**Folding six-rotor crop spraying drone, 16 litres**

**Who and why**
- Spraying contractors and farm co-operatives buy it through dealers. They treat small, wet or steep fields that a tractor can't enter.
- A crew of two drives from field to field, so it travels in a van and is set up without tools.

**Performance**
- Carry 16 kg (16 litres) of spray and hover for 10 minutes with a full tank.
- Deliver at least 3 L/min over a strip at least 3 m wide, from 2 m up.
- If one motor stops with the tank full, the remaining lift must allow a landing.

**Size and mass**
- At most 2.7 m across the blade tips in flight.
- Folded: inside a 1.1 m circle, at most 0.8 m high.
- At most 22 kg with battery and an empty tank, for a two-person lift.

**Duty and environment**
- Outdoor use in dust, sun and crop chemicals. Electronics sealed to IP65.
- Survive a hard landing, full, on level ground at three times its weight.
- Worn or crashed arm parts can be changed singly.

**Must fit**
- Our 44.4 V, 22 Ah battery pack: 165 x 230 x 65 mm, 4.8 kg.
- Standard spray tips with the ISO 8169 flange.
- A G1/4 thread for the tank's outlet fitting.

**Business**
- 2,000 a year.
- Middle of the market: cost matters, but a grounded aircraft in the season costs the customer more.
- We are a metal and plastics maker with our own moulding tools. We have no fibre laminating, and final assembly is by hand.

**Design reasoning**

**What the full tank demands**

I budget 19.8 kg with the battery and 16 kg of liquid. My running tally of pieces is higher: about 22.7 kg, plus 0.9 kg of leads. I therefore size for 39.6 kg, or 388 N. Hover takes 65 N a rotor.

The stopped motor sets the peak. The rotor opposite must idle too, or the aircraft tips. Four rotors then carry 388 / 4 = 97 N each and still need some control margin. I design each arm for 132 N.

A hard landing puts 39.6 x 9.81 x 3 / 4 = 290 N on each of four feet.

**Rotors and power**

Blades of 762 mm diameter on an 810 mm radius leave 48 mm between neighbouring tips and sweep 2,382 mm. Ideal hover power is 65 N x 7.6 m/s x 6 = 3.0 kW. At 60% overall efficiency that is 5.0 kW, above the 4.5 kW that I budgeted.

Each rotor is driven directly by an 8120 outrunner, rated at 2.4 N m and 5.5 N m peak. With 85% of the power reaching the shaft, hover at 2,850 rpm needs 5,000 W / 6 x 0.85 / 298 rad/s = 2.4 N m, so the continuous rating is used up. A hot-day hover must show whether it needs a larger motor. Full thrust needs 2.4 x 132 / 65 = 4.9 N m, which is for seconds only. Two 6901 bearings sit 20 mm apart. A head on the shaft and a circlip carry the lift.

The blades are glass-filled nylon, injection moulded in two hands. They pivot on 8 mm shoulder screws, so they lie back along the arm for transport.

**Getting 2.4 m into a van**

Folding the arms straight down fails on the spray gear. The nozzle drops would point about 300 mm inward from a 408 mm radius, into the space under the tank that the flow meter and hoses need.

Folding sideways about a vertical pin fails too. At 130 degrees the motor arrives at a radius of about 370 mm, on the next arm's hinge. I keep the sideways fold and tilt the pin 10 degrees. The motor then drops 402 x sin 10 x cos 10 x (1 - cos 130), about 110 mm, and passes under its neighbour.

**The arm joint**

Two turned 6061 halves share a 5 mm coiled spring pin. Its drag, estimated at 2.5 N m, exceeds the 0.9 N m that the arm's weight exerts about the tilted pin.

A fluted sleeve locks the joint as a union nut with an M44 x 2 thread. An over-centre latch would be quicker, but it pulls on one side only. The sleeve pulls all round, comes off in five turns and slides back 54 mm.

Hand torque is its weak point. About 8 N m gives 8 / (0.2 x 0.044) = 0.9 kN. Full thrust of 132 N x 0.402 m = 53 N m needs 2.5 kN to keep the joint from tipping about its rim. Beyond hand preload, lip and thread take the load and the joint gives a little. Its stiffness needs a test. Hover already needs 1.2 kN, so the sleeve can shake loose, and a safe lock is missed until a hand-worked spring catch holds it. A catch in the ten flutes would hold only every 36 degrees, or 0.2 mm of thread, and a tight sleeve could stop between two of them. Finer teeth, and a spring that clears the sleeve's way back, have to be worked out.

**Arm structure in aluminium**

With no laminating, I use aluminium and overrun the mass. The outer tube is 30 x 1.5 mm 6061. At the hinge's mouth it sees 132 x 0.34 = 45 N m over 912 mm3, or 49 MPa. Inboard, a die-cast A380 root changes from a round end to a 60 x 40 mm box. At 12,000 roots a year the die is worthwhile.

Each root lies between two 2 mm plates, with six M4 screws a face. The 90 N m at the screws becomes 2.1 kN in each plate, or about 360 N a screw. Clamps, screws, rivets and the hinge pin hold the arm's structural pieces, so they can be changed singly. Thermal adhesive would make the speed controller and its finned cover one spare, so two M3 screws through the cover hold the controller on thermal grease.

**Tank, battery and legs as one frame**

The battery could ride on the hub, but then the plastic canopy would have to carry 4.8 kg or be pierced by posts. I put it on top of the tank, under the hub, where it slides out to the rear. The tank rests on two flat bars clamped to the legs, so the legs also hang the load from the hub.

The tank is rotationally moulded HDPE, 2.5 mm thick. That suits a large hollow piece at 2,000 a year. I estimate 17 litres to the brim.

Legs and skids are 18 x 1.5 mm tube in die-cast fittings. The leg sees 290 N x 0.10 m = 29 N m at the tank clamp, or 98 MPa. The skid is worse. Its foam feet lie 158 mm beyond the legs, which gives 46 N m and 155 MPa, against a yield of about 276 MPa.

**Spraying**

The side motors carry twin heads and the rear motors single ones. Front heads would follow the same lines as the rear ones, 405 mm off centre, so I leave them out. The outer heads lean 38 degrees outward to widen the strip.

Six 80-015 tips pass about 0.64 L/min each at 3.5 bar, or 3.8 L/min. The bought diaphragm pump is rated at 5 L/min and 3.5 bar. Silicone joints let the drops swing when they touch something.

**Keeping water out, and running leads through a fold**

ASA shells close the hub round a gasket. Rubber collars seal the arms, foam bungs their mouths, and sealant the bottom plate's edge. A membrane lets the barometer breathe.

Power leads, signal lead and spray hose run inside the arm. Waves in the wide root store the extra length that the fold takes. The hose leaves through a grommet under the tube.

Each arm feed has a 60 A fuse on the distribution board. A blown fuse stops one rotor. Without it, only the battery's protection board would break a short there, and its trip stops all six. Full thrust draws 5,000 W / 6 x (132 / 65)^1.5 / 44.4 V = 54 A, for seconds. A test must show that the fuse carries this, and that it blows before the protection board trips. The main plug is the isolator. There is no stop button. The plug lies among the rotors, so the radio disarms all six, by a guarded switch on the pilot's transmitter, which I buy with the receiver.

**Assembly and service**

1. Equip the bottom plate. Build each arm on the bench from the motor inward.
2. Screw down and plug in the arms, then fit the lower shell, pillars, top plate, leg sockets and avionics.
3. Fit each side's legs as a frame, then brace and skids.
4. Fit the drops, slide in the tank from the front, and connect the hoses.
5. Close the canopy, add mast and battery, and fit the propellers last.

The controller deck lifts off with four screws, and the distribution board comes out through the top plate's 140 mm window.

**Check against the brief**

- 16 litres: to be tested by filling the first moulding; the estimate of 17 leaves little over.
- Hover for 10 minutes: missed on my estimate. 977 Wh x 0.8 / 5.0 kW = 9.4 minutes. The mass must fall, yet 22 kg empty gives 5.0 x (38 / 39.6)^1.5 = 4.7 kW, or 10.0 minutes with nothing in hand. A thrust stand must show better than 60%, or more mass must go.
- Flow of 3 L/min: to be tested through the hoses. The tips pass it at about 2.2 bar, against the pump's 3.5.
- Strip of 3 m: to be tested. The outer fans' centre lines land about 4.8 m apart; evenness is unknown.
- One motor stopped: lift is 528 N against 388 N, at 4,060 rpm, which takes at least 41 V. Control, and thrust on a sagging pack, are to be tested, and the motors run above their rating until it lands.
- Across the tips: met, 2.38 m against 2.7 m.
- Folded: met, about 0.91 m across and 0.72 m high, against 1.1 m and 0.8 m.
- Mass of 22 kg: missed, at about 23.6 kg. Aluminium plates, roots and tubes are the cause. At least 1.6 kg must go: bought carbon saves 2.3 x (1 - 1.6 / 2.7) = 0.9 kg on the 2.3 kg of tubes and plates, at equal thickness. Castings and hinges must lose the other 0.7 kg, ways and price to be worked out.
- IP65: to be tested with dust and a jet. Flow meter and satellite receiver still need rated grades, and the buyer must confirm that the battery pack is sealed.
- Sun and crop chemicals: not shown. Tank and blades need UV-stabilised grades, and shells, hoses and seals a soak in common concentrates.
- Hard landing: to be tested. The aluminium tubes hold, at 155 MPa, but carbon ones, the tank's ledge and its inserts need a drop test.
- No tools for set-up: sleeves, blades, straps and main plug work by hand, but a safe lock is missed until the sleeve has its catch.
- Arm parts changed singly: met for root, hinge halves, sleeve, tube, motor mount, speed controller and cover; missed for bonded pairs such as stator and motor base, or nozzle body and drop rod. The drop needs a clamp in place of glue. I ask the buyer whether a motor may be one spare.
- Battery, tips and G1/4 outlet: met, by a 166 x 262 mm plate with about 13 mm free above the pack, caps for the 15 mm flange, and a G1/4 thread.
- 2,000 a year: every process suits that number, but the hours for tank moulding and hand assembly, at about eight aircraft a working day, are to be worked out.
- Cost: not costed; pieces, tools and hours must be priced before release.

The model that follows doesn't have the sleeve's catch, the drop's clamp or the lighter pieces. Catch, fuse test, mass, hover time, cost and the buyer's answer on the motor hold up its release.

design.py (build123d, millimetres) builds the pieces and their assembly, and ends with product, the parts list, where each made piece names the folder of its shop programs. Its other words: bodies: what moves as one, the first standing still; joins: how the copies of a body hold; joints: a tree, each at 0 in the pose drawn; stops: copies that meet at the end of a range; cables: drawn only; order: each copy with the way it comes from, and how far; show: about six seconds of the product at work; carries: the load of its use; yearly: how many are made in a year; spec: the ratings, loads, sizes and flows of such a product; drives: what moves each axis; tools: tool points with their payload; balances: it walks, flies, swims or balances. Part 1 of 4:

FILE: design.py
"""Six-rotor folding crop sprayer with a 16 litre tank."""

import collections
import functools
import math

from build123d import *


# Layout. Hub and arm pieces count their heights from the arms' axis; the nose points to -y.
ARM_Z, ROTOR_R, HINGE_R = 582, 810, 408
ARMS = range(1, 7)
ARM_ANGLES = [60 * (k - 1) for k in ARMS]
GAP_ANGLES = [a + 30 for a in ARM_ANGLES]
SIDE_ARMS, REAR_ARMS = (1, 4), (2, 3)
SPRAY_ARMS = sorted(SIDE_ARMS + REAR_ARMS)
ROTOR_ANGLES = (74, 154, 20, 117, 111, 66)
CLEAR = {3: 3.4, 4: 4.5}
CORE = {3: 2.5, 4: 3.3}
LEAD_IN = 0.8

ROOT_W, ROOT_H, ROOT_CORNER, ROOT_BULGE, ROOT_D = 60, 40, 7, 0.5, 33
ROOT_START, FLARE_START, FLARE_END, ROOT_END = 95, 172, 238, 366
FLARE_BLEND = (0, 0.2, 0.5, 0.75, 0.91, 0.98, 1)
ROOT_WALLS, ROOT_BORES = (1.7, 2.7), (26.2, 29.6)
ROOT_RIB_Y, ROOT_RIB_W, ROOT_RIB_DEEP = 18, 6.5, 5.5
ROOT_SCREWS = [(x, s * ROOT_RIB_Y) for x in (105, 127, 149) for s in (1, -1)]
ROOT_KEY_X, ROOT_KEY_W, ROOT_KEY_H, ROOT_KEY_PLAY = (112, 156), 5, 1.8, 0.2  # it aims the arm, in a slot of the bottom plate
COLLAR_X, COLLAR_GROOVE, COLLAR_T, COLLAR_NECK, COLLAR_SQUEEZE = (159.5, 169), (161.8, 165.2), 4, 2, 0.5
HOSE_D, POWER_D, SIGNAL_D = 8, 4.5, 3  # what an arm carries: spray hose, 12 AWG leads, signal lead
BUNG_T, BUNG_SQUEEZE = 6, 0.7  # closed-cell foam shuts each root's mouth
BUNG_HOSE, BUNG_POWER, BUNG_SIGNAL = (18, 7), ((4, -4), (-4, -9)), (-14, 0.5)

PLATE_R, PLATE_T, PLATE_CORNER = 158, 2, 10
PLATE_IN, PLATE_OUT = ROOT_H / 2, ROOT_H / 2 + PLATE_T
WINDOW_R, POST_R = 70, 98  # the board comes out through the window
CONTROLLER_DECK, DECK_FLANGE, DECK_BEND_R, DECK_SCREW = (54, 168, 6), (116, 8), 2, (20, 77)  # flanged, to ring far above the blades' beat
CLINCH_D, CLINCH_SHANK, CLINCH_BODY = 4.2, 0.9, (6.3, 1.5)  # M3 clinch nut
HOSE_GROMMET, TUBE_GROMMET, MAST_GROMMET, PHASE_GROMMET = (12, HOSE_D), (14, 10), (10, SIGNAL_D), (7, POWER_D)
GLAND_D, GLAND_HOLE, GLAND_FLATS, GLAND_H, GLAND_THREAD, GLAND_NUT = 16, 16.2, 19, 23, 7, (22, 5)  # M16 x 1.5 cable gland
MAIN_LEAD_D, MAIN_LEAD_Y = 8, 16
HOSE_PORT_X, BREATHER, BREATHER_D, BREATHER_HOLE = 69, (0, -128), 40, 30  # the barometer breathes through it
CLIP_REACH, CLIP_W, CLIP_T, CLIP_POST = 12, 10, 1.2, 40  # nylon P-clips on posts under the hub
LEAD_CLIP_X, HOSE_CLIP_X, TEE_X, TEE_Y = -60, 76, 116, 46  # the tees hang beside the battery
BRACKET_ANGLES, BRACKET, BRACKET_T, BRACKET_L = (30, 150, 210, 330), 15, 3, 14
BRACKET_R, BRACKET_SCREW_R, SHELL_SCREW_Z = 161.9, 152, 11

# Shells. A roof facet is a point on it and its fall toward +x and +y.
SHELL_R, SHELL_WALL, SHELL_DRAFT, SHELL_CORNER, SHELL_EDGE = 165, 2.4, 2, 12, 3
SHELL_COVE, BOSS_COVE = 1.5, 0.8  # inside corners between walls, and at the roots of bosses
SHELL_DEEP, SHELL_BEVEL, LIP_H, LIP_T, LIP_PLAY = 30, 6, 3, 1, 0.2
NOTCH_DRAFT, DIMPLE_D, DIMPLE_BORE = 3, 12, 7.5
WING_FACETS = [((88, 0, 57), 0.12, 0), ((88, -40, 57), 0, -0.09), ((88, 45, 57), 0, 0.14)]
SPINE_FACETS = [((0, 0, 70), 0, 0), ((38, 0, 70), 0.13, 0), ((80, 0, 64.5), 1, 0), ((0, -90, 70), 0, -0.26), ((0, 90, 70), 0, 0.26),
                ((38, -88, 70), 0.13, -0.26), ((38, 88, 70), 0.13, 0.26)]
SEAM_T, SEAM_SEAT, ACCESS_D = 2, 1.4, 8  # a foam gasket between the shells, and holes to reach the root screws
LEG_WINDOW = [(-31, -8), (-13, -24), (0, -24), (16, -14), (32, -4), (14, 24), (-13, 24), (-31, 8)]

# Nose pod and receiver mast
POD_Z, POD_W, POD_H, POD_DEEP, POD_WALL, POD_DRAFT = 27, 100, 33, 36, 2, 1.5
POD_EDGE, POD_COVE = 2.5, 1.2
POD_HUMP_W, POD_HUMP_H, LAMP_X, LAMP_D, LENS_D = 43, 21, 32.5, 15, 12
POD_SCREW_X, LAMP_BOARD_Z, LAMP_BOARD, LAMP_BOARD_T, LAMP_LEAD = 16.5, 15, (86, 22), 1.6, (-24, -6)
LENS_CORD, LENS_GLAND = 1.5, (14.4, 2.5)
POD_LIP_H, POD_LIP_PLAY, POD_WIRE_D, POD_WIRE_X = 2, 0.25, 2, 1.2  # sealant fills the lip's play and the holes round the two leads
MAST_Y, MAST_Z, MAST_D, MAST_L = -22, 34, 6, 84
MAST_BLOCK, MAST_CORNER, MAST_SCREW_Y, MAST_LEAD_Y = (16, 25, 18), 2, 8, 22
MAST_BRACKET_W, MAST_BRACKET_X, MAST_BRACKET_TOP, MAST_BRACKET_T = 28, 121, 40, (4, 6)
PUCK_D, PUCK_H, PUCK_STEM = 56, 12, 28

# Avionics: length, width, height and sockets a side; a socket's width, height and depth
CONTROLLER, POWER_MODULE, RADIO = (48, 73, 16, 6), (52, 38, 13, 2), (50, 38, 13, 2)
PORT, PORT_PITCH, PLUG_GRIP, PLUG_OUT = (8.5, 4.5, 3), 11, 0.04, 4

# Sealed connectors to IEC 61076-2, M12 for the pump and M8 for the flow meter
Connector = collections.namedtuple("Connector", "y thread panel_thread pitch front tail flange nut body turn arm")
CONNECTORS = {"Pump": Connector(140, 12, 16, 1.5, 10, 9, (20, 3), (19, 3), 19, 26, 29), "Meter": Connector(115, 8, 10, 0.75, 8, 7, (13, 2), (12, 2.5), 12.5, 19, 24)}

# Folding hinge, about the plane where its halves meet
HINGE_D, FLANGE_D, HINGE_EDGE = 38, 41.7, 0.5
INNER_L, OUTER_L, FLANGE_L, BLANK_NOSE = 92, 62, 17.5, 8
ROOT_PLAY, TUBE_PLAY, INNER_STEP_D, HINGE_WEB = 0.2, 0.1, 30, 18
WAY_D, WAY_Y = 20, -3.5  # the cable way lies away from the pin, so that the hose folds in a wide arc
THREAD_D, THREAD_PITCH, THREAD_X = 44, 2, (18.5, 28)  # M44 x 2, 6H on 6g
PIN_D, PIN_Y, PIN_TILT, FOLD = 5, 13, 10, 130  # the tilt takes the motor under the next arm
PIN_SPRING, PIN_WALL = 0.04, 0.9  # the coiled pin presses outward in tongue and fork, and brakes the fold
LUG_R, TONGUE_H, FORK_H, LUG_PLAY, FACE_Y = 5.5, 12, 22, 0.1, 1
RELIEF, STOP_X = 12.25, 17.2  # between them lie the flats that meet at full fold
SEAL_X, SEAL_GROOVE_D, SEAL_GROOVE_W, SEAL_CORD = -20, 35.7, 2, 1.5
SLIT_W, SLIT_L = 3, 30
SLEEVE_D, SLEEVE_X, SLEEVE_PLAY, SLEEVE_BEVEL = 49, (-22, 28), 0.2, 3
FLUTES, FLUTE_D, FLUTE_DEEP, FLUTE_L = 10, 10, 1.3, 33
RING_D, RING_W, RING_LUG_W, RING_LUG_Z, RING_SCREW_Z, RING_SLIT, RING_DRAFT = 43, 16, 16, -27, -22.7, 2, 1
RING_FLATS, KEY_HOLE = 43, 4.1  # two screws through each ring key the root or the tube to its hinge half
SLEEVE_TRAVEL = INNER_L - RING_W + SLEEVE_X[0]

TUBE_D, TUBE_WALL, HOSE_EXIT_R = 30, 1.5, 652

# Motor mount, about the point where rotor axis and arm axis meet
MOUNT_D, DECK_Z, MOUNT_BOTTOM, MOUNT_WALL = 88, 9, -13, 2.5
SOCKET_D, SOCKET_X, SOCKET_PLAY, LEAD_WAY, LEAD_WAY_Z = 37, (-97, -50), 0.1, (26.6, 16), -2
CLAMP_W, CLAMP_TOP, CLAMP_END, CLAMP_SCREW_Z, CLAMP_SCREW_X, CLAMP_SLIT = 16, 23.5, -68, 19.5, (-90, -76), 2
RIVET_X, RIVET_D, RIVET_HOLE = (-85, -75), 3.2, 3.3
COVER_D, COVER_T, COVER_SCREW_R, FIN_T, FIN_PITCH, FIN_H = 86, 2.5, 36.5, 2.4, 8, 15
STUD_Z, STUD_SCREW_X, DRAIN_HOLE, ESC, ESC_Y = -32, 14, (0, -28, 3), (38, 60, 12), 6
ESC_SPOTS, ESC_THREAD = [(14, -16), (-14, 16)], 5  # M3 screws hold the speed controller, each in a gap of one fin
PHASE_R, PHASE_ANGLES, BULLET_D, BULLET_L, BULLET_SLEEVE = 31, (66, 90, 114), 4, 8, 6
TUBE_START, TUBE_END = HINGE_R + HINGE_WEB, ROTOR_R + SOCKET_X[1]

# Motor: 8120 outrunner on two 6901 bearings
BEARING, BEARING_SHOULDER_D, BEARING_PRESS = (12, 24, 6), 21, 0.015
WAVE_D, WAVE_BORE, WAVE_T, WAVE_H = 18, 12.2, 0.2, 0.8  # the wave washer is 1.4 high when free, and preloads both bearings with 25 N
BASE_D, TOWER_D, PILOT_D, PILOT_H, BASE_SCREW_R = 48, 44, 28, 2, 17.5
STATOR_D, STATOR_Z, TEETH, COIL_R, COIL_OVER = 81, (15, 35), 36, (27, 38), 2.5
MAGNETS, MAGNET_T, AIR_GAP, YOKE_BORE, YOKE_Z = 42, 1.3, 0.4, 84.4, (12, 38)
BELL_D, BELL_RIM, BELL_ROOF, BELL_PAD_D, BELL_PAD_Z, REGISTER_H = 88, 41, 39, 36, 47, 2.5
REGISTER_T = 1.2  # its foot passes outside the stator's teeth when the wave washer is pressed flat
BELL_VENTS, BELL_VENT_D, BELL_VENT_R = 4, 5, 35
SHAFT_END, SHAFT_PRESS, SHAFT_HEAD_D, SHAFT_HEAD_H, CLIP_GROOVE = 5.5, 0.03, 15.9, 3, (11.5, 1.1)

# Propeller, 30 x 10 inch. A blade row: radius, leading edge, trailing edge, thickness, pitch angle.
PIVOT_X, PIVOT_D, EYE_D, EYE_T, EYE_PLAY, WASHER_T, BLADE_SWING = 30, 8, 26, 7.8, 0.2, 0.5, 98
HUB_W, HUB_T, PEDESTAL_X, PROP_PLATE_T, HUB_SCREW = 26, 7, 15.5, 3, (10.5, 8)
EYE_BORE, PROP_PLATE_EYE = PIVOT_D + 0.2, 10
BOLT_SHOULDER, BOLT_THREAD, NUT_WELL = 16, 8, (16, 3.1)  # the shoulder bears in plate and hub, and its lock nut seats on it
HUB_H = HUB_T + EYE_T + EYE_PLAY + 2 * WASHER_T
HUB_SCREWS = [(i * HUB_SCREW[0], j * HUB_SCREW[1]) for i in (1, -1) for j in (1, -1)]
BLADE_LAND, BLADE_CAMBER, BLADE_RISE, CHORD_STATIONS = 0.9, 0.06, 10, (0, 0.04, 0.13, 0.3, 0.5, 0.75, 1)
EYE_GROOVE, ROOT_GROOVES, ROOT_GROOVE_W = (6.6, 10.2, 2.3), (0.18, 0.41, 0.64), 0.13  # coring
FRICTION_RING = (14, 3)  # an O-ring in the eye's upper groove keeps the blade where it is laid
BLADE_ROWS = [(35, 11, -11, 7.2, 0), (46, 12, -12, 7.2, 1), (60, 15, -15, 6.6, 7), (80, 21, -21, 5.4, 14), (105, 26, -28, 4.4, 17), (135, 28, -32, 4.2, 16.7),
              (170, 28, -30, 4, 13.4), (210, 26, -25, 3.7, 10.9), (255, 23, -19, 3.3, 9), (300, 20, -13, 2.8, 7.7), (340, 17, -8, 2.3, 6.8),
              (365, 14, -5, 2, 6.3), (376, 11.5, -3, 1.7, 6.1), (381, 8, 0, 1.4, 6.1)]

# Landing gear
SKID_X, SKID_L, PAD_D, PAD_BORE, PAD_L, PLUG_T = 323, 604, 35, 15.5, 137, 3
LEG_D, LEG_WALL, LEG_Y, LEG_SPLAY, LEG_ENDS = 18, 1.5, 75, 20, (13, 567)
FITTING_D, FITTING_PLAY, BOLT_D, BOLT_SEAT, BOSS_D = 23.5, 0.1, 4.2, 13.5, 9
SKID_TEE_L, SKID_TEE_H, SKID_TEE_BOLT = 44, 44, 32
BRACE_Z, BRACE_TEE_L, BRACE_SPIGOT, BRACE_WEB, BRACE_BOLT_X = 100, 34, (16, 40), 6, 27
LEG_SOCKET_L, LEG_SOCKET_BOLT, LEG_FLANGE_T = 44, 31, 6
LEG_FLANGE = [(-29, 0), (-28, 6), (-12, 22), (-3, 22), (9, 7), (10, 0)]
LEG_SCREWS = [(-8, 17), (-8, -17), (-23, 0)]
PILLAR_D, PILLAR_WEB = 8, 2  # a pillar over each leg makes both plates carry it
TANK_CLAMP_L, TANK_CLAMP_BOLT, TANK_LUG, TANK_LUG_SCREW = 27, 16, (36, 18, 6), -21
BAR, BAR_X, BAR_SCREW_Y, TANK_PAD = (30, 224, 4), 183, 100, (12, 184, 2)
ROD_D, ROD_WALL = 12, 1

# Tank. Its skin lies TANK_ROUND outside these lumps; a row is z, half width, front, rear, corner cut.
TANK_WALL, TANK_ROUND, TANK_CREASE, TANK_PARTING, DECK_TOP, TOWER_TOP, SUMP_BOTTOM = 2.5, 8, 3, 333, 420, 435, 170
TANK_BODY = [(TANK_PARTING, 182, -157, 132, 16), (347, 181, -156, 131, 16), (DECK_TOP - TANK_ROUND, 155, -144, 124, 20)]
BELLY_Z, BELLY_SLOPE, BELLY_REAR = 232, 35, 118
BELLY_FOOT = BELLY_REAR - (TANK_PARTING - BELLY_Z) / math.tan(math.radians(BELLY_SLOPE))
TANK_BELLY = [(198, 52, -126, -84, 10), (BELLY_Z, 116, -139, BELLY_FOOT, 12), (TANK_PARTING, 160, -150, BELLY_REAR, 14)]
TANK_CHIN = [(194, 52, -128, -116, 4), (226, 122, -143, -125, 6), (312, 170, -154, -124, 10), (TANK_PARTING, 178, -155, -123, 14)]
TANK_SUMP = [(SUMP_BOTTOM + TANK_ROUND, 15, -123, -93, 5), (210, 22, -150, -80, 12), (300, 24, -162, -70, 12)]
TANK_NOSE = [(285, 40, -140, -120, 8), (TANK_PARTING, 54, -264, -120, 26), (440, 51, -260, -124, 26)]
TOWER_X, TOWER_YS, TOWER_FOOT, TOWER_LEAN = (95, 148), ((-136, -53), (53, 114)), 398, 3
FILLER, FILLER_TILT, FILLER_D, NOSE_BACK = (0, -208, 417), 15, 90, 53
NECK_D, NECK_PITCH, NECK_H, NECK_FLANGE, NECK_WALL = 102, 3, 24, (108, 3), 4
CAP_D, CAP_H, CAP_TOP, CAP_RIBS, CAP_RIB_D = 107, 19, 2.5, 24, 4
GASKET_D, GASKET_W, GASKET_T, GASKET_SEAT = 99, 5.5, 2, 1.6
VENT_D, VENT_X, VENT_STEM, VENT_HOLE, TETHER_L, TETHER_ANGLE, PEG_D = 20, -14, 8, 2.5, 44, -22, 5
VENT_DEEP, VENT_BEAD, DUCKBILL_D, DUCKBILL_L, DUCKBILL_GRIP = 5, 0.8, 4.4, 9, 4  # a duckbill in the plug lets air in and no liquid out
BASKET_SEAT, BASKET_DS, BASKET_DEEP, BASKET_WALL = (85, 2.5), (84, 70), 55, 1.2
INSERT_D, INSERT_L, INSERT_FLANGE, BUSH_D, BUSH_L = 9, 10, (13, 2), 6.3, 9.5
OUTLET_Y, OUTLET_D, OUTLET_H, PIPE_D, PIPE_PITCH = -108, 20, 7, 13.16, 1.337  # G1/4 port
LEDGE_Z, LEDGE_INSERT_X = TANK_PARTING - TANK_ROUND, 175
COUPLING_Z, COUPLING_OFF = 394, 16.3  # it is tied to the left front leg
PUMP_FEET, PUMP_AXIS_Z, PUMP_PORT_X, PUMP_PORT_Y, PUMP_DOWN = (32, 28), 28, 46, 40, 85

# Battery, its plate, straps and guard hoop
BATTERY, BATTERY_Y, STRAP_X, STRAP_W, STRAP_T = (165, 230, 65), -9, 68, 22, 1.5
TRAY, TRAY_SCREW, TRAY_SLOT_PITCH, BATTERY_PAD = (166, 262, 2), (40, 122), 26, (20, 210, 1.5)
TRAY_Z = DECK_TOP + INSERT_FLANGE[1]
HOOP_X, HOOP_Y, HOOP_KNEE, HOOP_TOP, HOOP_SLOPE, HOOP_BEND_R = 140, -112, 471, 522, 40, 30
STUD_T, STUD_W, STUD_L, STUD_D = 3, 16, 14, 9.9

# Nozzle drops
JOINT_L, JOINT_D, JOINT_GRIP, ROD_END, NOZZLE_GRIP = 47, (18, 15.5), 18, -218, 14
TIE_ZS, TIE_D, TIE_W, TIE_T, TIE_HEAD = (7, 38), 15.4, 2.5, 1, (4.7, 5, 3.6)
VALVE_Z, NOZZLE_L, INLET_Y = -10, 42, 16
SPIGOT_D, SPIGOT_L, SPIGOT_PLAY = 18, 8, 0.3
BAYONET_R, BAYONET_W, BAYONET_Z, BAYONET_TURN, BAYONET_CATCH = 11.8, 5, (1.5, 4.5), 60, 0.3  # two lugs hold a cap, and aim it
FAN_SKEW = 8  # the fans lie across the track, turned so far that neighbours pass each other
TWIN_FORK, TWIN_ANGLE, TWIN_L = 6, 38, 32
NOZZLE_CAP_D, NOZZLE_CAP_H, NOZZLE_RIM_D, NOZZLE_WING_D = 24, 13, 28, 34
TIP_D, TIP_FLATS, TIP_FLANGE = 10, 8, (15, 2)
NOZZLE_GASKET = (18.5, 4.25)  # diameter and width; it is squeezed like the cap's
TIP_STRAINER, STRAINER_FLANGE = (10.2, 8), 1  # the gasket grips it, and both stay in the cap
TIP_TOP = GASKET_SEAT + STRAINER_FLANGE
TIP_SEAT = TIP_TOP + TIP_FLANGE[1]

# Distribution board
BOARD_D, BOARD_T, BOARD_POST, BOARD_POST_R, SOCKET_PINS_R = 112, 2.6, 10, 47, 44
BOARD_Z = BOARD_POST - PLATE_IN
AUX_ANGLES, BATTERY_HOLE = (90, 270), 6.5
XT60_PITCH, XT60_HOLE, XT30_PITCH, XT30_HOLE = 7.2, 2.7, 5, 1.9
XT60, XT30 = (15.6, 8.2, 15), (10.2, 5.2, 13)  # AMASS XT60PW and XT30PW bodies: width, height, reach past the pins
FUSE, FUSE_R = (11, 8, 5), 30  # one for each arm, between the battery's leads and the arm's socket

UP, DOWN = (0, 0, 1), (0, 0, -1)
BASE = (Align.CENTER, Align.CENTER, Align.MIN)


def sin(angle):
    return math.sin(math.radians(angle))


def cos(angle):
    return math.cos(math.radians(angle))


def tan(angle):
    return math.tan(math.radians(angle))


def polar(radius, angle):
    return radius * cos(angle), radius * sin(angle)


def outline(points, plane=Plane.XZ):
    """A closed sketch through the points: half sections are (radius, z) on XZ, or (x, radius) on XY."""
    with BuildSketch(plane) as sketch:
        with BuildLine():
            Polyline(*points, close=True)
        make_face()
    return sketch.sketch


def pin(start, end, d, d_end=None):
    """A round or tapered bar between two points."""
    way = Vector(end) - Vector(start)
    plane = Plane(start, z_dir=way)
    return Solid.make_cylinder(d / 2, way.length, plane) if d_end is None else Solid.make_cone(d / 2, d_end / 2, way.length, plane)


def funnel(mouth, way, bore):
    """The lead-in at the mouth of a bore."""
    return pin(mouth, Vector(mouth) + Vector(way).normalized() * 2 * LEAD_IN, bore + 2 * LEAD_IN, bore - 2 * LEAD_IN)


def hole(at, along, d, depth):
    return {"at": tuple(at), "along": tuple(along), "d": d, "depth": depth}


def tapped(at, along, size, depth, thread):
    return {**hole(at, along, CORE[size], depth), "tap": size, "tap_depth": thread}


def drilled(holes):
    """What drill and tap take away for a table of holes."""
    cuts = []
    for h in holes:
        r, deep = h["d"] / 2, h["depth"]
        mouth = [(h["tap"] / 2, -0.5), (h["tap"] / 2, h["tap_depth"]), (r, h["tap_depth"])] if "tap" in h else [(r, -0.5)]
        section = Face(Wire.make_polygon([(x, 0, z) for x, z in [(0, -0.5), *mouth, (r, deep), (0, deep + r / tan(59))]]))
        cuts.append(Plane(h["at"], z_dir=h["along"]).location * Solid.revolve(section, 360, Axis.Z))
    return cuts


def gate_pad(at, wide, high):
    """The flat on a round rim where the gate is trimmed off."""
    return Solid.make_box(1.5, wide, high, Plane((at[0] - (1.5 if at[0] > 0 else 0), at[1] - wide / 2, at[2] - high / 2)))


def facing(point, way):
    return Plane(point, z_dir=way).location


def spot(place, point=(0, 0, 0)):
    return tuple(round(v, 3) for v in (place * Pos(*point)).position)


def heading(place, way):
    return tuple(round(v, 5) for v in (place * Pos(*way)).position - place.position)


# ---------------------------------------------------------------- Hub

def root_section(x, blend=0, inset=0, round_d=ROOT_D):
    """The root's outline at x, from its rounded rectangle (blend 0) to its circle (blend 1)."""
    w, h, r = ROOT_W / 2 - inset, ROOT_H / 2 - inset, ROOT_CORNER - inset
    flat = w - ROOT_BULGE - r
    quarter = [(w, 0), (flat + r, h - r), (flat + r * cos(45), h - r + r * sin(45)), (flat, h), (0, h)]
    quarter = [Vector(p) * (1 - blend) + Vector(polar(round_d / 2, a)) * blend for p, a in zip(quarter, (0, 24, 44, 64, 90))]
    half = quarter + [Vector(-p.X, p.Y) for p in quarter[-2::-1]]
    ring = half + [Vector(p.X, -p.Y) for p in half[-2:0:-1]]
    with BuildSketch(Plane.YZ.offset(x)) as sketch:
        with BuildLine():
            for k in range(0, 16, 2):
                a, b, c = ring[k - 1], ring[k], ring[k + 1]
                Line(a, c) if blend == 0 and k % 8 == 4 else ThreePointArc(a, b, c)
        make_face()
    return sketch.sketch


def flare(inset=0, round_d=ROOT_D):
    step = (FLARE_END - FLARE_START) / (len(FLARE_BLEND) - 1)
    return [root_section(FLARE_START + k * step, blend, inset, round_d) for k, blend in enumerate(FLARE_BLEND)]


@functools.cache
def root_room():
    """The hollow of the root's wide end, with four ribs for the plate screws."""
    with BuildPart() as room:
        loft([root_section(ROOT_START, 0, ROOT_WALLS[0]), root_section(FLARE_START, 0, ROOT_WALLS[1])], ruled=True)
        loft(flare(ROOT_WALLS[1], ROOT_BORES[0]))
        for y, up in [(j * ROOT_RIB_Y, k) for j in (1, -1) for k in (1, -1)]:
            ends = []
            for x, grow in ((ROOT_START - 1, 0), (FLARE_END, (FLARE_END - ROOT_START) * tan(0.6))):
                w, z = ROOT_RIB_W / 2 + grow, ROOT_H / 2 - ROOT_RIB_DEEP - grow
                ends.append(outline([(y - w, up * z), (y + w, up * z), (y + w, up * ROOT_H), (y - w, up * ROOT_H)], Plane.YZ.offset(x)))
            loft(ends, ruled=True, mode=Mode.SUBTRACT)
    return room.part


@functools.cache
def root_skin():
    with BuildPart() as skin:
        extrude(root_section(ROOT_START), FLARE_START - ROOT_START, dir=(1, 0, 0))
        loft(flare())
        extrude(root_section(FLARE_END, 1), ROOT_END - FLARE_END, dir=(1, 0, 0))
    return skin.part


@functools.cache
def root_casting():
    with BuildPart() as root:
        add(root_skin())
        add(root_room(), mode=Mode.SUBTRACT)
        add(pin((FLARE_END, 0, 0), (ROOT_END, 0, 0), *ROOT_BORES), mode=Mode.SUBTRACT)
        with BuildSketch(Plane.XY.offset(-PLATE_IN)):
            with Locations((sum(ROOT_KEY_X) / 2, 0)):
                SlotOverall(ROOT_KEY_X[1] - ROOT_KEY_X[0], ROOT_KEY_W)
        extrude(amount=-ROOT_KEY_H)
    return root.part


KEY_XS = (RING_W / 2 - INNER_L, OUTER_L - RING_W / 2)
ROOT_HOLES = [*[tapped((x, y, s * PLATE_IN), (0, 0, -s), 4, 10, 8) for s in (1, -1) for x, y in ROOT_SCREWS],
              *[hole((HINGE_R + KEY_XS[0], s * ROOT_D / 2, 0), (0, -s, 0), KEY_HOLE, 4) for s in (1, -1)]]


def make_arm_root():
    with BuildPart() as root:
        add(root_casting())
        add(drilled(ROOT_HOLES), mode=Mode.SUBTRACT)
    return root.part


def make_root_collar():
    with BuildPart() as collar:
        for start, end, thick in ((COLLAR_X[0], COLLAR_GROOVE[0], COLLAR_T), (*COLLAR_GROOVE, COLLAR_NECK + COLLAR_SQUEEZE), (COLLAR_GROOVE[1], COLLAR_X[1], COLLAR_T)):
            extrude(root_section(start, 0, -thick), end - start, dir=(1, 0, 0))
        extrude(root_section(COLLAR_X[0]), COLLAR_X[1] - COLLAR_X[0], dir=(1, 0, 0), mode=Mode.SUBTRACT)
    return collar.part


BUNG_SIZE = [size - 2 * (ROOT_WALLS[0] - BUNG_SQUEEZE) for size in (ROOT_W, ROOT_H)]
BUNG_CORNER, BUNG_NOTCH = ROOT_CORNER - ROOT_WALLS[0] + BUNG_SQUEEZE, (ROOT_RIB_W - BUNG_SQUEEZE, ROOT_RIB_DEEP - ROOT_WALLS[0])
FRONT_BUNG_HOLES = [(BUNG_SIGNAL, SIGNAL_D), *[(at, POWER_D) for at in BUNG_POWER]]
SPRAY_BUNG_HOLES = FRONT_BUNG_HOLES + [(BUNG_HOSE, HOSE_D)]


def bung(holes):
    with BuildPart() as piece:
        with BuildSketch():
            RectangleRounded(*BUNG_SIZE, BUNG_CORNER)
            with GridLocations(2 * ROOT_RIB_Y, BUNG_SIZE[1] - BUNG_NOTCH[1], 2, 2):
                Rectangle(*BUNG_NOTCH, mode=Mode.SUBTRACT)
        extrude(amount=BUNG_T)
        for at, d in holes:
            with Locations(at):
                Hole(d / 2)
    return piece.part


def make_spray_arm_bung():
    return bung(SPRAY_BUNG_HOLES)


def make_front_arm_bung():
    return bung(FRONT_BUNG_HOLES)


def twelve_sided(apothem, corner, z=0):
    with BuildSketch(Plane.XY.offset(z)) as sketch:
        RegularPolygon(apothem, 12, major_radius=False, rotation=15)
        fillet(sketch.vertices(), corner)
    return sketch.sketch


def leg_x(z):
    return SKID_X - (z - PAD_D / 2) * tan(LEG_SPLAY)


def along_leg(z):
    return (z - PAD_D / 2) / cos(LEG_SPLAY)


def at_legs(z):
    """A level frame on each leg's axis, x outward: right front, right rear, left front, left rear."""
    return [Location((s * leg_x(z), y, z), (0, 0, 90 - 90 * s)) for s in (1, -1) for y in (-LEG_Y, LEG_Y)]


LEG_TOPS = at_legs(ARM_Z - PLATE_OUT)
ROOT_SPOTS = [spot(Rot(0, 0, a), (x, y, 0))[:2] for a in ARM_ANGLES for x, y in ROOT_SCREWS]
POST_SPOTS = [polar(POST_R, a) for a in GAP_ANGLES]
DECK_SPOTS = [(i * DECK_SCREW[0], j * DECK_SCREW[1]) for i in (1, -1) for j in (1, -1)]
MAST_SPOTS = [(x, y) for x, y in ROOT_SCREWS if x > MAST_BRACKET_X and y < 0]
BOARD_SPOTS = [polar(BOARD_POST_R, a) for a in BRACKET_ANGLES]
BRACKET_SPOTS = [polar(BRACKET_SCREW_R, a) for a in BRACKET_ANGLES]
LEG_SPOTS = [spot(top, (x, y, 0))[:2] for top in LEG_TOPS for x, y in LEG_SCREWS]
HOSE_SIDES = {1: -1, 2: 1, 3: -1, 4: 1, 5: 1, 6: -1}
PORT_SPOTS = [spot(Rot(0, 0, ARM_ANGLES[k - 1]), (HOSE_PORT_X, HOSE_SIDES[k] * BUNG_HOSE[0], 0))[:2] for k in SPRAY_ARMS]
GLAND_SPOTS = [(0, s * MAIN_LEAD_Y) for s in (1, -1)]
CLIP_SPOTS = [(HOSE_CLIP_X, TEE_Y - CLIP_REACH), (-HOSE_CLIP_X, TEE_Y - CLIP_REACH), (LEAD_CLIP_X, 0)]


def make_bottom_plate():
    with BuildPart() as plate:
        extrude(twelve_sided(PLATE_R, PLATE_CORNER), PLATE_T)
        with BuildSketch():
            with PolarLocations(PLATE_R, len(ARMS)):
                SlotOverall(2 * (PLATE_R - ROOT_KEY_X[0]) + ROOT_KEY_PLAY, ROOT_KEY_W + ROOT_KEY_PLAY)
        extrude(amount=PLATE_T, mode=Mode.SUBTRACT)
        for spots, d in ((ROOT_SPOTS + LEG_SPOTS + CLIP_SPOTS, CLEAR[4]), (POST_SPOTS + BOARD_SPOTS, CLEAR[3]), (PORT_SPOTS, HOSE_GROMMET[0]), (GLAND_SPOTS, GLAND_HOLE),
                         ([BREATHER], BREATHER_HOLE), *[([(0, c.y)], c.panel_thread + 0.2) for c in CONNECTORS.values()]):
            with Locations(*spots):
                Hole(d / 2)
    return plate.part


def make_top_plate():
    with BuildPart() as plate:
        extrude(twelve_sided(PLATE_R, PLATE_CORNER), PLATE_T)
        for spots, d in ((ROOT_SPOTS + LEG_SPOTS, CLEAR[4]), (POST_SPOTS + BRACKET_SPOTS, CLEAR[3]), (DECK_SPOTS, CLINCH_D), ([(0, 0)], 2 * WINDOW_R)):
            with Locations(*spots):
                Hole(d / 2)
    return plate.part


def make_controller_deck():
    (long, deep), reach = DECK_FLANGE, CONTROLLER_DECK[0] + 2 * DECK_BEND_R
    with BuildPart() as deck:
        with BuildSketch(Plane.XZ):
            with Locations((0, -deep)):
                RectangleRounded(reach + 2 * PLATE_T, 2 * (deep + PLATE_T), DECK_BEND_R + PLATE_T)
                RectangleRounded(reach, 2 * deep, DECK_BEND_R, mode=Mode.SUBTRACT)
        extrude(amount=long / 2, both=True)
        split(bisect_by=Plane.XY.offset(-deep))
        with BuildSketch():
            RectangleRounded(*CONTROLLER_DECK)
        extrude(amount=PLATE_T)
        with Locations(*DECK_SPOTS):
            Hole(CLEAR[3] / 2)
    return deck.part


def pillar_section():
    """Three screw ports, joined by a T."""
    (x, y), _, (inner, _) = LEG_SCREWS
    with BuildSketch() as sketch:
        with Locations((x, 0)):
            Rectangle(PILLAR_WEB, 2 * y)
            Rectangle(x - inner, PILLAR_WEB, align=(Align.MAX, Align.CENTER))
        with Locations(*LEG_SCREWS):
            Circle(PILLAR_D / 2)
        fillet([v for v in sketch.vertices() if min(abs(abs(u) - PILLAR_WEB / 2) for u in (v.X - x, v.Y)) < 0.01], 1)
        with Locations(*LEG_SCREWS):
            Circle(CLEAR[4] / 2, mode=Mode.SUBTRACT)
    return sketch.sketch


def make_leg_pillar():
    with BuildPart() as pillar:
        extrude(pillar_section(), ROOT_H)
    return pillar.part


BRACKET_HOLES = [tapped((BRACKET_R - BRACKET_SCREW_R, 0, 0), UP, 3, 5.5, 4.5), tapped((0, 0, PLATE_IN - SHELL_SCREW_Z), (1, 0, 0), 3, 5.5, 4.5)]


def make_canopy_bracket():
    with BuildPart() as bracket:
        extrude(outline([(0, 0), (BRACKET, 0), (BRACKET, BRACKET_T), (BRACKET_T, BRACKET_T), (BRACKET_T, BRACKET), (0, BRACKET)]), BRACKET_L / 2, both=True)
        add(drilled(BRACKET_HOLES), mode=Mode.SUBTRACT)
    return bracket.part


def skirt_at(angle, z, y=0):
    """A frame on the canopy's skirt, z pointing out of it and y up along it."""
    return Rot(0, 0, angle) * Plane((SHELL_R - z * tan(SHELL_DRAFT), y, z), x_dir=(0, 1, 0), z_dir=(cos(SHELL_DRAFT), 0, sin(SHELL_DRAFT))).location


POD_SEAT, MAST_SEAT = skirt_at(270, POD_Z), skirt_at(0, MAST_Z, MAST_Y)


def roof(facets, inset):
    with BuildPart() as lump:
        Box(3 * SHELL_R, 3 * SHELL_R, SHELL_R)
        for (x, y, z), fall_x, fall_y in facets:
            for side in (1, -1) if fall_x else (1,):
                normal = Vector(side * fall_x, fall_y, 1).normalized()
                split(bisect_by=Plane(Vector(side * x, y, z) - normal * inset, z_dir=normal), keep=Keep.BOTTOM)
    return lump.part


@functools.cache
def canopy_body(inset):
    with BuildPart() as body:
        add([roof(WING_FACETS, inset), roof(SPINE_FACETS, inset)])
        extrude(twelve_sided(SHELL_R - inset, SHELL_CORNER - inset), SHELL_R / 2, taper=SHELL_DRAFT, mode=Mode.INTERSECT)
        walls = body.faces().filter_by(lambda f: abs(f.normal_at().Z) < 0.1)
        eaves = [e for e in walls.edges() if min(v.Z for v in e.vertices()) > 1]
        flanks = body.faces().filter_by(lambda f: 0.6 < f.normal_at().Z < 0.8)
        creases = ShapeList(e for e in flanks.edges() if e not in eaves).sort_by(lambda e: e.bounding_box().max.Z)
        feet, shoulders = creases[:len(creases) // 2], creases[len(creases) // 2:]
        if inset:
            fillet([*eaves, *feet, *shoulders], SHELL_COVE)
        else:
            fillet([*eaves, *feet], SHELL_EDGE)
    return body.part


@functools.cache
def arm_notches(reach=20):
    """The six openings that the collars seal, half in each shell."""
    high, wide = ROOT_H / 2 + COLLAR_NECK, ROOT_W / 2 + COLLAR_NECK + 0.2
    top = wide - high * tan(NOTCH_DRAFT)
    with BuildPart() as notch:
        with BuildSketch(Plane.YZ.offset(SHELL_R - 20)) as sketch:
            Polygon((wide, 0), (top, high), (-top, high), (-wide, 0), (-top, -high), (top, -high), align=None)
            fillet(sketch.vertices().filter_by(lambda v: abs(v.Y) > 1), ROOT_CORNER + COLLAR_NECK)
        extrude(amount=20 + reach)
    return [Rot(0, 0, a) * notch.part for a in ARM_ANGLES]


REBATE = SHELL_WALL - LIP_T - LIP_PLAY


@functools.cache
def canopy_moulding():
    with BuildPart() as canopy:
        add(canopy_body(0))
        add(canopy_body(SHELL_WALL), mode=Mode.SUBTRACT)
        extrude(twelve_sided(SHELL_R - REBATE, SHELL_CORNER - REBATE), LIP_H + SEAM_SEAT, taper=SHELL_DRAFT, mode=Mode.SUBTRACT)
        add(arm_notches(), mode=Mode.SUBTRACT)
    return canopy.part


def through_skirt(seat, x, d, y=0):
    return hole(spot(seat, (x, y, 0)), heading(seat, DOWN), d, SHELL_WALL + 1)


POD_LEAD = (0, -11, 7)
POD_BACK_LEAD, POD_WIRE_Y = (POD_LEAD[0], POD_LEAD[1] + 1.5, POD_LEAD[2] - 1), POD_LEAD[1] + 1
CANOPY_HOLES = [*[hole(spot(skirt_at(a, SHELL_SCREW_Z)), (-cos(a), -sin(a), 0), CLEAR[3], SHELL_WALL + 1) for a in BRACKET_ANGLES],
                *[through_skirt(POD_SEAT, s * POD_SCREW_X, CLEAR[3]) for s in (1, -1)], through_skirt(POD_SEAT, POD_LEAD[0], POD_LEAD[2], POD_LEAD[1]),
                *[through_skirt(MAST_SEAT, s * MAST_SCREW_Y, CLEAR[3]) for s in (1, -1)], through_skirt(MAST_SEAT, MAST_LEAD_Y, MAST_GROMMET[0])]


def make_canopy():
    with BuildPart() as canopy:
        add(canopy_moulding())
        add(drilled(CANOPY_HOLES), mode=Mode.SUBTRACT)
    return canopy.part


@functools.cache
def tub_body(inset):
    knee = SHELL_DEEP - SHELL_BEVEL - inset * tan(22.5)
    wide = SHELL_R - inset - knee * tan(SHELL_DRAFT)
    fall = SHELL_DEEP - inset - knee
    with BuildPart() as body:
        loft([twelve_sided(r, SHELL_CORNER - SHELL_R + r, z) for r, z in ((SHELL_R - inset, 0), (wide, -knee), (wide - fall, -knee - fall))], ruled=True)
        if inset:
            fillet([e for level in body.edges().filter_by(Plane.XY).group_by(Axis.Z)[:2] for e in level], SHELL_COVE)
    return body.part


@functools.cache
def tub_openings():
    """Windows for the leg sockets, ports for leads, hoses, posts and root screws, and the screw wells. All lie under the sealed bottom plate, and drain."""
    floor = -SHELL_DEEP - 1
    with BuildPart() as windows:
        with BuildSketch(Plane.XY.offset(floor)) as sketch:
            with Locations((leg_x(ARM_Z - PLATE_OUT), LEG_Y)):
                Polygon(*LEG_WINDOW, align=None)
            fillet(sketch.vertices(), 4)
        extrude(amount=-floor - PLATE_OUT - 0.3, taper=3)
        mirror(about=Plane.XZ)
        mirror(about=Plane.YZ)
    cuts = list(windows.solids())
    for spots, d in ((PORT_SPOTS + CLIP_SPOTS, HOSE_D + 3), (GLAND_SPOTS, GLAND_FLATS + 6), (ROOT_SPOTS, ACCESS_D), *[([(0, c.y)], c.flange[0] + 3) for c in CONNECTORS.values()]):
        cuts += [pin((x, y, floor), (x, y, SHELL_WALL - SHELL_DEEP + 0.5), d + 0.4, d) for x, y in spots]
    with BuildPart() as well:
        add(pin((0, 0, floor), (0, 0, -PLATE_OUT - 2), DIMPLE_BORE + 0.6, DIMPLE_BORE))
        fillet(well.faces().sort_by(Axis.Z)[-1].edges(), BOSS_COVE)
    for x, y in POST_SPOTS:
        cuts.append(Pos(x, y) * well.solid())
        cuts.append(pin((x, y, -PLATE_OUT - 3), (x, y, -PLATE_OUT), 3.8, 3.6))
    return cuts


def make_lower_shell():
    with BuildPart() as shell:
        add(tub_body(0))
        lip = SHELL_WALL - LIP_T
        extrude(twelve_sided(SHELL_R - lip, SHELL_CORNER - lip), LIP_H, taper=SHELL_DRAFT)
        extrude(twelve_sided(SHELL_R - SHELL_WALL, SHELL_CORNER - SHELL_WALL), LIP_H, mode=Mode.SUBTRACT)
        add(tub_body(SHELL_WALL), mode=Mode.SUBTRACT)
        add([pin((x, y, 1 - SHELL_DEEP), (x, y, -PLATE_OUT), DIMPLE_D + 0.6, DIMPLE_D) for x, y in POST_SPOTS])
        fillet(shell.edges(Select.NEW), BOSS_COVE)
        add(arm_notches() + tub_openings(), mode=Mode.SUBTRACT)
    return shell.part


def between_arms(clear, z):
    """The wedge between the first two arms, this far from their axes."""
    apex = Vector(polar(clear / sin(GAP_ANGLES[0]), GAP_ANGLES[0]))
    return outline([apex, *[apex + Vector(polar(SHELL_R, a)) for a in ARM_ANGLES[:2]]], Plane.XY.offset(z))


def make_plate_seal():
    """Fills the gap between the bottom plate's edge and the lower shell, from one root collar to the next."""
    with BuildPart() as bead:
        extrude(between_arms(ROOT_RIB_Y, -PLATE_OUT), PLATE_T, dir=UP)
        add(tub_body(SHELL_WALL), mode=Mode.INTERSECT)
        extrude(twelve_sided(PLATE_R, PLATE_CORNER, -PLATE_OUT), PLATE_T, mode=Mode.SUBTRACT)
        add([Rot(0, 0, a) * make_root_collar() for a in ARM_ANGLES[:2]], mode=Mode.SUBTRACT)
    return bead.part


def make_seam_gasket():
    """Lies in the canopy's rebate, where the lower shell's lip presses into it."""
    top = LIP_H + SEAM_SEAT
    lean = top * tan(SHELL_DRAFT)
    with BuildPart() as gasket:
        for inset, mode in ((REBATE + lean, Mode.ADD), (SHELL_WALL + lean, Mode.SUBTRACT)):
            extrude(twelve_sided(SHELL_R - inset, SHELL_CORNER - inset, top), -SEAM_T, mode=mode)
        extrude(between_arms(ROOT_W / 2 + COLLAR_NECK + COLLAR_SQUEEZE, 0), top, dir=UP, mode=Mode.INTERSECT)
    return gasket.part


def make_breather():
    with BuildPart() as patch:
        Cylinder(BREATHER_D / 2, 0.4, align=BASE)
    return patch.part


def pod_face(inset, z):
    with BuildSketch(Plane.XY.offset(z)) as sketch:
        SlotOverall(POD_W, POD_H)
        top, foot = POD_HUMP_W / 2, POD_HUMP_W / 2 + POD_HUMP_H - POD_H / 2 + 1
        Polygon((-foot, POD_H / 2 - 1), (foot, POD_H / 2 - 1), (top, POD_HUMP_H), (-top, POD_HUMP_H), align=None)
        fillet([v for v in sketch.vertices() if abs(v.X) < foot and v.Y > 0], 6)
        if inset:
            offset(amount=-inset)
    return sketch.sketch


def pod_body(inset):
    with BuildPart() as body:
        extrude(pod_face(inset, POD_WALL), POD_DEEP - POD_WALL - inset, dir=UP, taper=POD_DRAFT)
        fillet(body.faces().sort_by(Axis.Z)[-1].edges(), POD_COVE if inset else POD_EDGE)
    return body.part


def make_pod_housing():
    board_top = LAMP_BOARD_Z + LAMP_BOARD_T
    with BuildPart() as pod:
        add(pod_body(0))
        add(pod_body(POD_WALL), mode=Mode.SUBTRACT)
        for x in (POD_SCREW_X, -POD_SCREW_X):
            add(pin((x, 0, board_top), (x, 0, POD_DEEP - 1), 6, 6.5))
            fillet(pod.edges(Select.NEW), BOSS_COVE)
            add(pin((x, 0, board_top), (x, 0, board_top + 12), 2.4, 2.15), mode=Mode.SUBTRACT)
        (gland, deep), front = LENS_GLAND, POD_DEEP - POD_WALL
        revolve(outline([(gland / 2, front), (gland / 2, front - deep), (gland / 2 + 1.3, front - deep), (gland / 2 + 1.4, front)]))
        fillet(pod.edges().filter_by(GeomType.CIRCLE).filter_by(lambda e: (e.arc_center - Vector(0, 0, front)).length < 0.01).sort_by(SortBy.RADIUS)[-1], BOSS_COVE)
        for x, d in ((LAMP_X, LAMP_D), (-LAMP_X, LAMP_D), (0, LENS_D + 0.6)):
            add(pin((x, 0, front), (x, 0, POD_DEEP), d, d + 0.3), mode=Mode.SUBTRACT)
    return pod.part


def make_pod_back():
    with BuildPart() as back:
        extrude(pod_face(0, 0), POD_WALL, dir=UP)
        extrude(pod_face(POD_WALL + POD_LIP_PLAY, POD_WALL), POD_LIP_H, dir=UP)
        extrude(pod_face(POD_WALL + 1.5, POD_WALL), POD_LIP_H, dir=UP, mode=Mode.SUBTRACT)
        for x in (POD_SCREW_X, -POD_SCREW_X):
            add(pin((x, 0, POD_WALL), (x, 0, LAMP_BOARD_Z), 7, 6.5))
            add(pin((x, 0, 0), (x, 0, LAMP_BOARD_Z), 3.3, 3.6), mode=Mode.SUBTRACT)
        with Locations(POD_BACK_LEAD[:2]):
            Hole(POD_BACK_LEAD[2] / 2)
    return back.part


def make_pod_seal():
    """Fills the gap between the housing and the lip of its back."""
    with BuildPart() as bead:
        extrude(pod_face(POD_WALL, POD_WALL), POD_LIP_H, dir=UP, taper=POD_DRAFT)
        extrude(pod_face(POD_WALL + POD_LIP_PLAY, POD_WALL), POD_LIP_H, dir=UP, mode=Mode.SUBTRACT)
    return bead.part


def make_lead_seal():
    """Plugs the holes in canopy and pod back, round the leads of lamps and camera."""
    with BuildPart() as plug:
        for (x, y, d), deep in ((POD_LEAD, -SHELL_WALL), (POD_BACK_LEAD, POD_WALL)):
            with BuildSketch():
                with Locations((x, y)):
                    Circle(d / 2)
            extrude(amount=deep)
        with Locations(*[(s * POD_WIRE_X, POD_WIRE_Y) for s in (1, -1)]):
            Hole(POD_WIRE_D / 2)
    return plug.part


def make_lamp_board():
    with BuildPart() as board:
        with BuildSketch():
            SlotOverall(*LAMP_BOARD)
            Circle(LENS_D / 2 + 0.25, mode=Mode.SUBTRACT)
            with GridLocations(2 * POD_SCREW_X, 0, 2, 1):
                Circle(1.6, mode=Mode.SUBTRACT)
        extrude(amount=LAMP_BOARD_T)
    return board.part


def make_lamp_lens():
    r, seat = LAMP_D / 2 - 0.05, POD_DEEP - POD_WALL
    with BuildPart() as lens:
        revolve(outline([(0, seat - 14), (3.5, seat - 14), (r + 0.5, seat - 1.5), (r + 2, seat - 1.5), (r + 2, seat), (r, seat), (r, POD_DEEP), (0, POD_DEEP + 0.8)]))
    return lens.part


def make_camera():
    with BuildPart() as camera:
        with Locations((0, 0, LAMP_BOARD_Z - 5)):
            Box(19, 19, 10)
        revolve(outline([(0, LAMP_BOARD_Z), (LENS_D / 2, LAMP_BOARD_Z), (LENS_D / 2, POD_DEEP), (4, POD_DEEP), (4, POD_DEEP - 1), (0, POD_DEEP - 0.3)]))
    return camera.part


MAST_FOOT = Pos(0, MAST_BLOCK[2] / 2, 9.5) * Rot(-90 + SHELL_DRAFT, 0, 0)
MAST_HOLES = [hole(spot(MAST_FOOT), heading(MAST_FOOT, DOWN), MAST_D + 0.1, 14), *[hole((s * MAST_SCREW_Y, 0, 0), UP, CLEAR[3], MAST_BLOCK[0] + 1) for s in (1, -1)]]


def make_mast_block():
    with BuildPart() as block:
        Box(MAST_BLOCK[1], MAST_BLOCK[2], MAST_BLOCK[0], align=BASE)
        fillet(block.edges().filter_by(Axis.Y), MAST_CORNER)
        add(drilled(MAST_HOLES), mode=Mode.SUBTRACT)
    return block.part


def mast_bracket_section():
    """An angle that follows the canopy's draft, with its heel cut back for the root collar."""
    (foot, upright), top, heel = MAST_BRACKET_T, MAST_BRACKET_TOP, ROOT_H / 2 + COLLAR_T + 0.5

    def skirt(z, inward=0):
        return SHELL_R - z * tan(SHELL_DRAFT) - (SHELL_WALL + inward) / cos(SHELL_DRAFT), z

    knee = skirt(PLATE_OUT + foot + 2, upright)
    return [(MAST_BRACKET_X, PLATE_OUT), (PLATE_R, PLATE_OUT), (PLATE_R + 1, heel), skirt(heel), skirt(top), skirt(top, upright), knee,
            (knee[0] - 2, PLATE_OUT + foot), (MAST_BRACKET_X, PLATE_OUT + foot)]


MAST_BRACKET_HOLES = [*[hole((x, y, PLATE_OUT), UP, CLEAR[4], MAST_BRACKET_T[0] + 1) for x, y in MAST_SPOTS],
                      *[tapped(spot(MAST_SEAT, (s * MAST_SCREW_Y, 0, -SHELL_WALL)), heading(MAST_SEAT, DOWN), 3, MAST_BRACKET_T[1] + 2.5, MAST_BRACKET_T[1] + 1.5) for s in (1, -1)]]

def make_mast_bracket():
    with BuildPart() as bracket:
        extrude(outline(mast_bracket_section(), Plane.XZ.offset(-MAST_Y)), MAST_BRACKET_W / 2, both=True)
        add(drilled(MAST_BRACKET_HOLES), mode=Mode.SUBTRACT)
    return bracket.part


def tube(d, wall, start, end, holes=()):
    with BuildPart() as piece:
        with BuildSketch(Plane.XY.offset(start)):
            Circle(d / 2)
            Circle(d / 2 - wall, mode=Mode.SUBTRACT)
        extrude(amount=end - start)
        if holes:
            add(drilled(holes), mode=Mode.SUBTRACT)
    return piece.part


def make_mast():
    with BuildPart() as mast:
        Cylinder(MAST_D / 2, MAST_L, align=BASE)
    return mast.part


def make_receiver_stem():
    with BuildPart() as stem:
        revolve(outline([(0, 0), (0, 14), (5.8, 14), (4.2, 14 - PUCK_STEM), (MAST_D / 2 + 0.05, 14 - PUCK_STEM), (MAST_D / 2 + 0.05, 0)]))
    return stem.part


def port_room(grip=0.0, out=0.0):
    """A keyed signal socket, behind its mouth at x = 0."""
    wide, high, deep = PORT
    with BuildPart() as room:
        extrude(keyed(wide + grip, high + grip, -deep, -(high + grip) / 2), deep + out, dir=(1, 0, 0))
    return room.part


def make_signal_plug():
    return port_room(PLUG_GRIP, PLUG_OUT)


PUCK_PORT = Pos(0, 11, 14) * Rot(0, 0, 90) * Rot(0, 90, 0)


def make_satellite_receiver():
    with BuildPart() as puck:
        with Locations((0, 0, 14)):
            Cylinder(PUCK_D / 2, PUCK_H, align=BASE)
        fillet(puck.edges().sort_by(Axis.Z)[-1], 7)
        chamfer(puck.edges().sort_by(Axis.Z)[0], 2)
        add(PUCK_PORT * port_room(), mode=Mode.SUBTRACT)
    return puck.part


def ports(length, width, height, count):
    """A frame in the mouth of each socket of a unit, x outward: the right side and then the left, from front to rear."""
    return [Location((s * length / 2, PORT_PITCH * (k - (count - 1) / 2), height / 2), (0, 0, 90 - 90 * s)) for s in (1, -1) for k in range(count)]


def module(length, width, height, count):
    """A cased avionics unit with its row of sockets in each side."""
    with BuildPart() as case:
        with BuildSketch():
            RectangleRounded(length, width, 4)
        extrude(amount=height)
        chamfer(case.faces().sort_by(Axis.Z)[-1].edges(), 1.2)
        add([port * port_room() for port in ports(length, width, height, count)], mode=Mode.SUBTRACT)
    return case.part


def make_flight_controller():
    return module(*CONTROLLER)


def make_power_module():
    return module(*POWER_MODULE)


def make_radio_receiver():
    return module(*RADIO)


def make_foam_pad():
    with BuildPart() as pad:
        Box(44, 66, 2, align=BASE)
    return pad.part


def make_distribution_board():
    with BuildPart() as board:
        with BuildSketch():
            Circle(BOARD_D / 2)
            with Locations(*BOARD_SPOTS):
                Circle(1.6, mode=Mode.SUBTRACT)
            with Locations(*GLAND_SPOTS):
                Circle(BATTERY_HOLE / 2, mode=Mode.SUBTRACT)
            with PolarLocations(SOCKET_PINS_R, len(ARMS)), GridLocations(0, XT60_PITCH, 1, 2):
                Circle(XT60_HOLE / 2, mode=Mode.SUBTRACT)
            with PolarLocations(SOCKET_PINS_R, len(AUX_ANGLES), AUX_ANGLES[0]), GridLocations(0, XT30_PITCH, 1, 2):
                Circle(XT30_HOLE / 2, mode=Mode.SUBTRACT)
        extrude(amount=BOARD_T)
    return board.part


def board_socket(wide, high, reach):
    with BuildPart() as socket:
        extrude(keyed(wide, high, 1.5), reach - 8, dir=(1, 0, 0))
        extrude(keyed(wide - 1.96, high - 1.96, reach - 6.5, 0.98), 6.5, dir=(1, 0, 0))
    return socket.part


def lead_plug(wide, high, reach):
    with BuildPart() as plug:
        extrude(keyed(wide, high, reach - 6.5), 16, dir=(1, 0, 0))
        extrude(keyed(wide - 2, high - 2, reach - 6.5, 1), 6.5, dir=(1, 0, 0), mode=Mode.SUBTRACT)
    return plug.part


def keyed(wide, high, x, z=0):
    """The XT outline, with two corners cut so that it mates one way only."""
    w, cut = wide / 2, 0.3 * high
    return outline([(-w, z), (w - cut, z), (w, z + cut), (w, z + high - cut), (w - cut, z + high), (-w, z + high)], Plane.YZ.offset(x))


def make_arm_socket():
    return board_socket(*XT60)


def make_arm_plug():
    return lead_plug(*XT60)


def make_aux_socket():
    return board_socket(*XT30)


def make_aux_plug():
    return lead_plug(*XT30)


def make_arm_fuse():
    with BuildPart() as fuse:
        Box(*FUSE, align=BASE)
    return fuse.part


# ---------------------------------------------------------------- Folding arm

KNUCKLE = Rot(0, -PIN_TILT, 0)
INNER_SOCKET_END = ROOT_END - HINGE_R
INNER_OUTSIDE = [(-INNER_L, HINGE_D / 2 - HINGE_EDGE), (-INNER_L + HINGE_EDGE, HINGE_D / 2), (-FLANGE_L, HINGE_D / 2), (-FLANGE_L, FLANGE_D / 2), (BLANK_NOSE, FLANGE_D / 2)]
INNER_INSIDE = [(-INNER_L, (ROOT_D + ROOT_PLAY) / 2 + HINGE_EDGE), (-INNER_L + HINGE_EDGE, (ROOT_D + ROOT_PLAY) / 2), (INNER_SOCKET_END, (ROOT_D + ROOT_PLAY) / 2),
                (INNER_SOCKET_END, INNER_STEP_D / 2), (-HINGE_WEB, INNER_STEP_D / 2)]
OUTER_OUTSIDE = [(OUTER_L, HINGE_D / 2 - HINGE_EDGE), (OUTER_L - HINGE_EDGE, HINGE_D / 2), (THREAD_X[1] + 3, HINGE_D / 2), (THREAD_X[1], THREAD_D / 2),
                 (THREAD_X[0] + (THREAD_D - FLANGE_D) / 2, THREAD_D / 2), (THREAD_X[0], FLANGE_D / 2), (-BLANK_NOSE, FLANGE_D / 2)]
OUTER_INSIDE = [(OUTER_L, (TUBE_D + TUBE_PLAY) / 2 + HINGE_EDGE), (OUTER_L - HINGE_EDGE, (TUBE_D + TUBE_PLAY) / 2), (HINGE_WEB, (TUBE_D + TUBE_PLAY) / 2)]
TONGUE_LAYERS = [(-TONGUE_H / 2, TONGUE_H / 2)]
FORK_LAYERS = [(s * (TONGUE_H / 2 + LUG_PLAY), s * FORK_H / 2) for s in (1, -1)]


def stop_flat(side):
    """Its plane runs through the pin, so that the two halves meet face to face."""
    return [(side * x, PIN_Y + x / tan(FOLD / 2)) for x in (RELIEF, STOP_X)]


def knuckle(side, layers):
    """All that a hinge half keeps of its turned blank: the body behind the joint face, and its lugs. side is the way its body lies."""
    far = side * 2 * INNER_L
    body = [(0, -THREAD_D), (0, FACE_Y), (side * RELIEF, FACE_Y), *stop_flat(side), (side * STOP_X, THREAD_D), (far, THREAD_D), (far, -THREAD_D)]
    with BuildPart() as kept:
        for low, high in map(sorted, layers):
            with BuildSketch(Plane.XY.offset(low)):
                with Locations((side * RELIEF, PIN_Y)):
                    SlotCenterToCenter(2 * RELIEF, 2 * LUG_R)
            extrude(amount=high - low)
        if layers == TONGUE_LAYERS:
            for s in (1, -1):
                lead_in = [(LUG_R - LEAD_IN, s * TONGUE_H / 2), (LUG_R + 1, s * TONGUE_H / 2), (LUG_R + 1, s * (TONGUE_H / 2 - LEAD_IN - 1))]
                extrude(outline(lead_in), THREAD_D, both=True, mode=Mode.SUBTRACT)
        extrude(outline(body, Plane.XY), THREAD_D, both=True)
    return KNUCKLE * kept.part


def hinge_holes(side):
    """The cable way, and the threads for the key screws."""
    way = hole((-side * BLANK_NOSE, WAY_Y, 0), (side, 0, 0), WAY_D, BLANK_NOSE + HINGE_WEB + 1)
    return [way, *[tapped((KEY_XS[side > 0], s * HINGE_D / 2, 0), (0, -s, 0), 4, 8, 6.5) for s in (1, -1)]]


def hinge_slit(side, length):
    with BuildPart() as slit:
        with BuildSketch(Plane(KNUCKLE)):
            with Locations((side * (length * cos(PIN_TILT) + 1) - HINGE_D / 2 * sin(PIN_TILT), 0)):
                SlotOverall(2 * SLIT_L, SLIT_W)
        extrude(amount=-THREAD_D - length * sin(PIN_TILT))
        split(bisect_by=Plane.XY, keep=Keep.BOTTOM)
    return slit.part
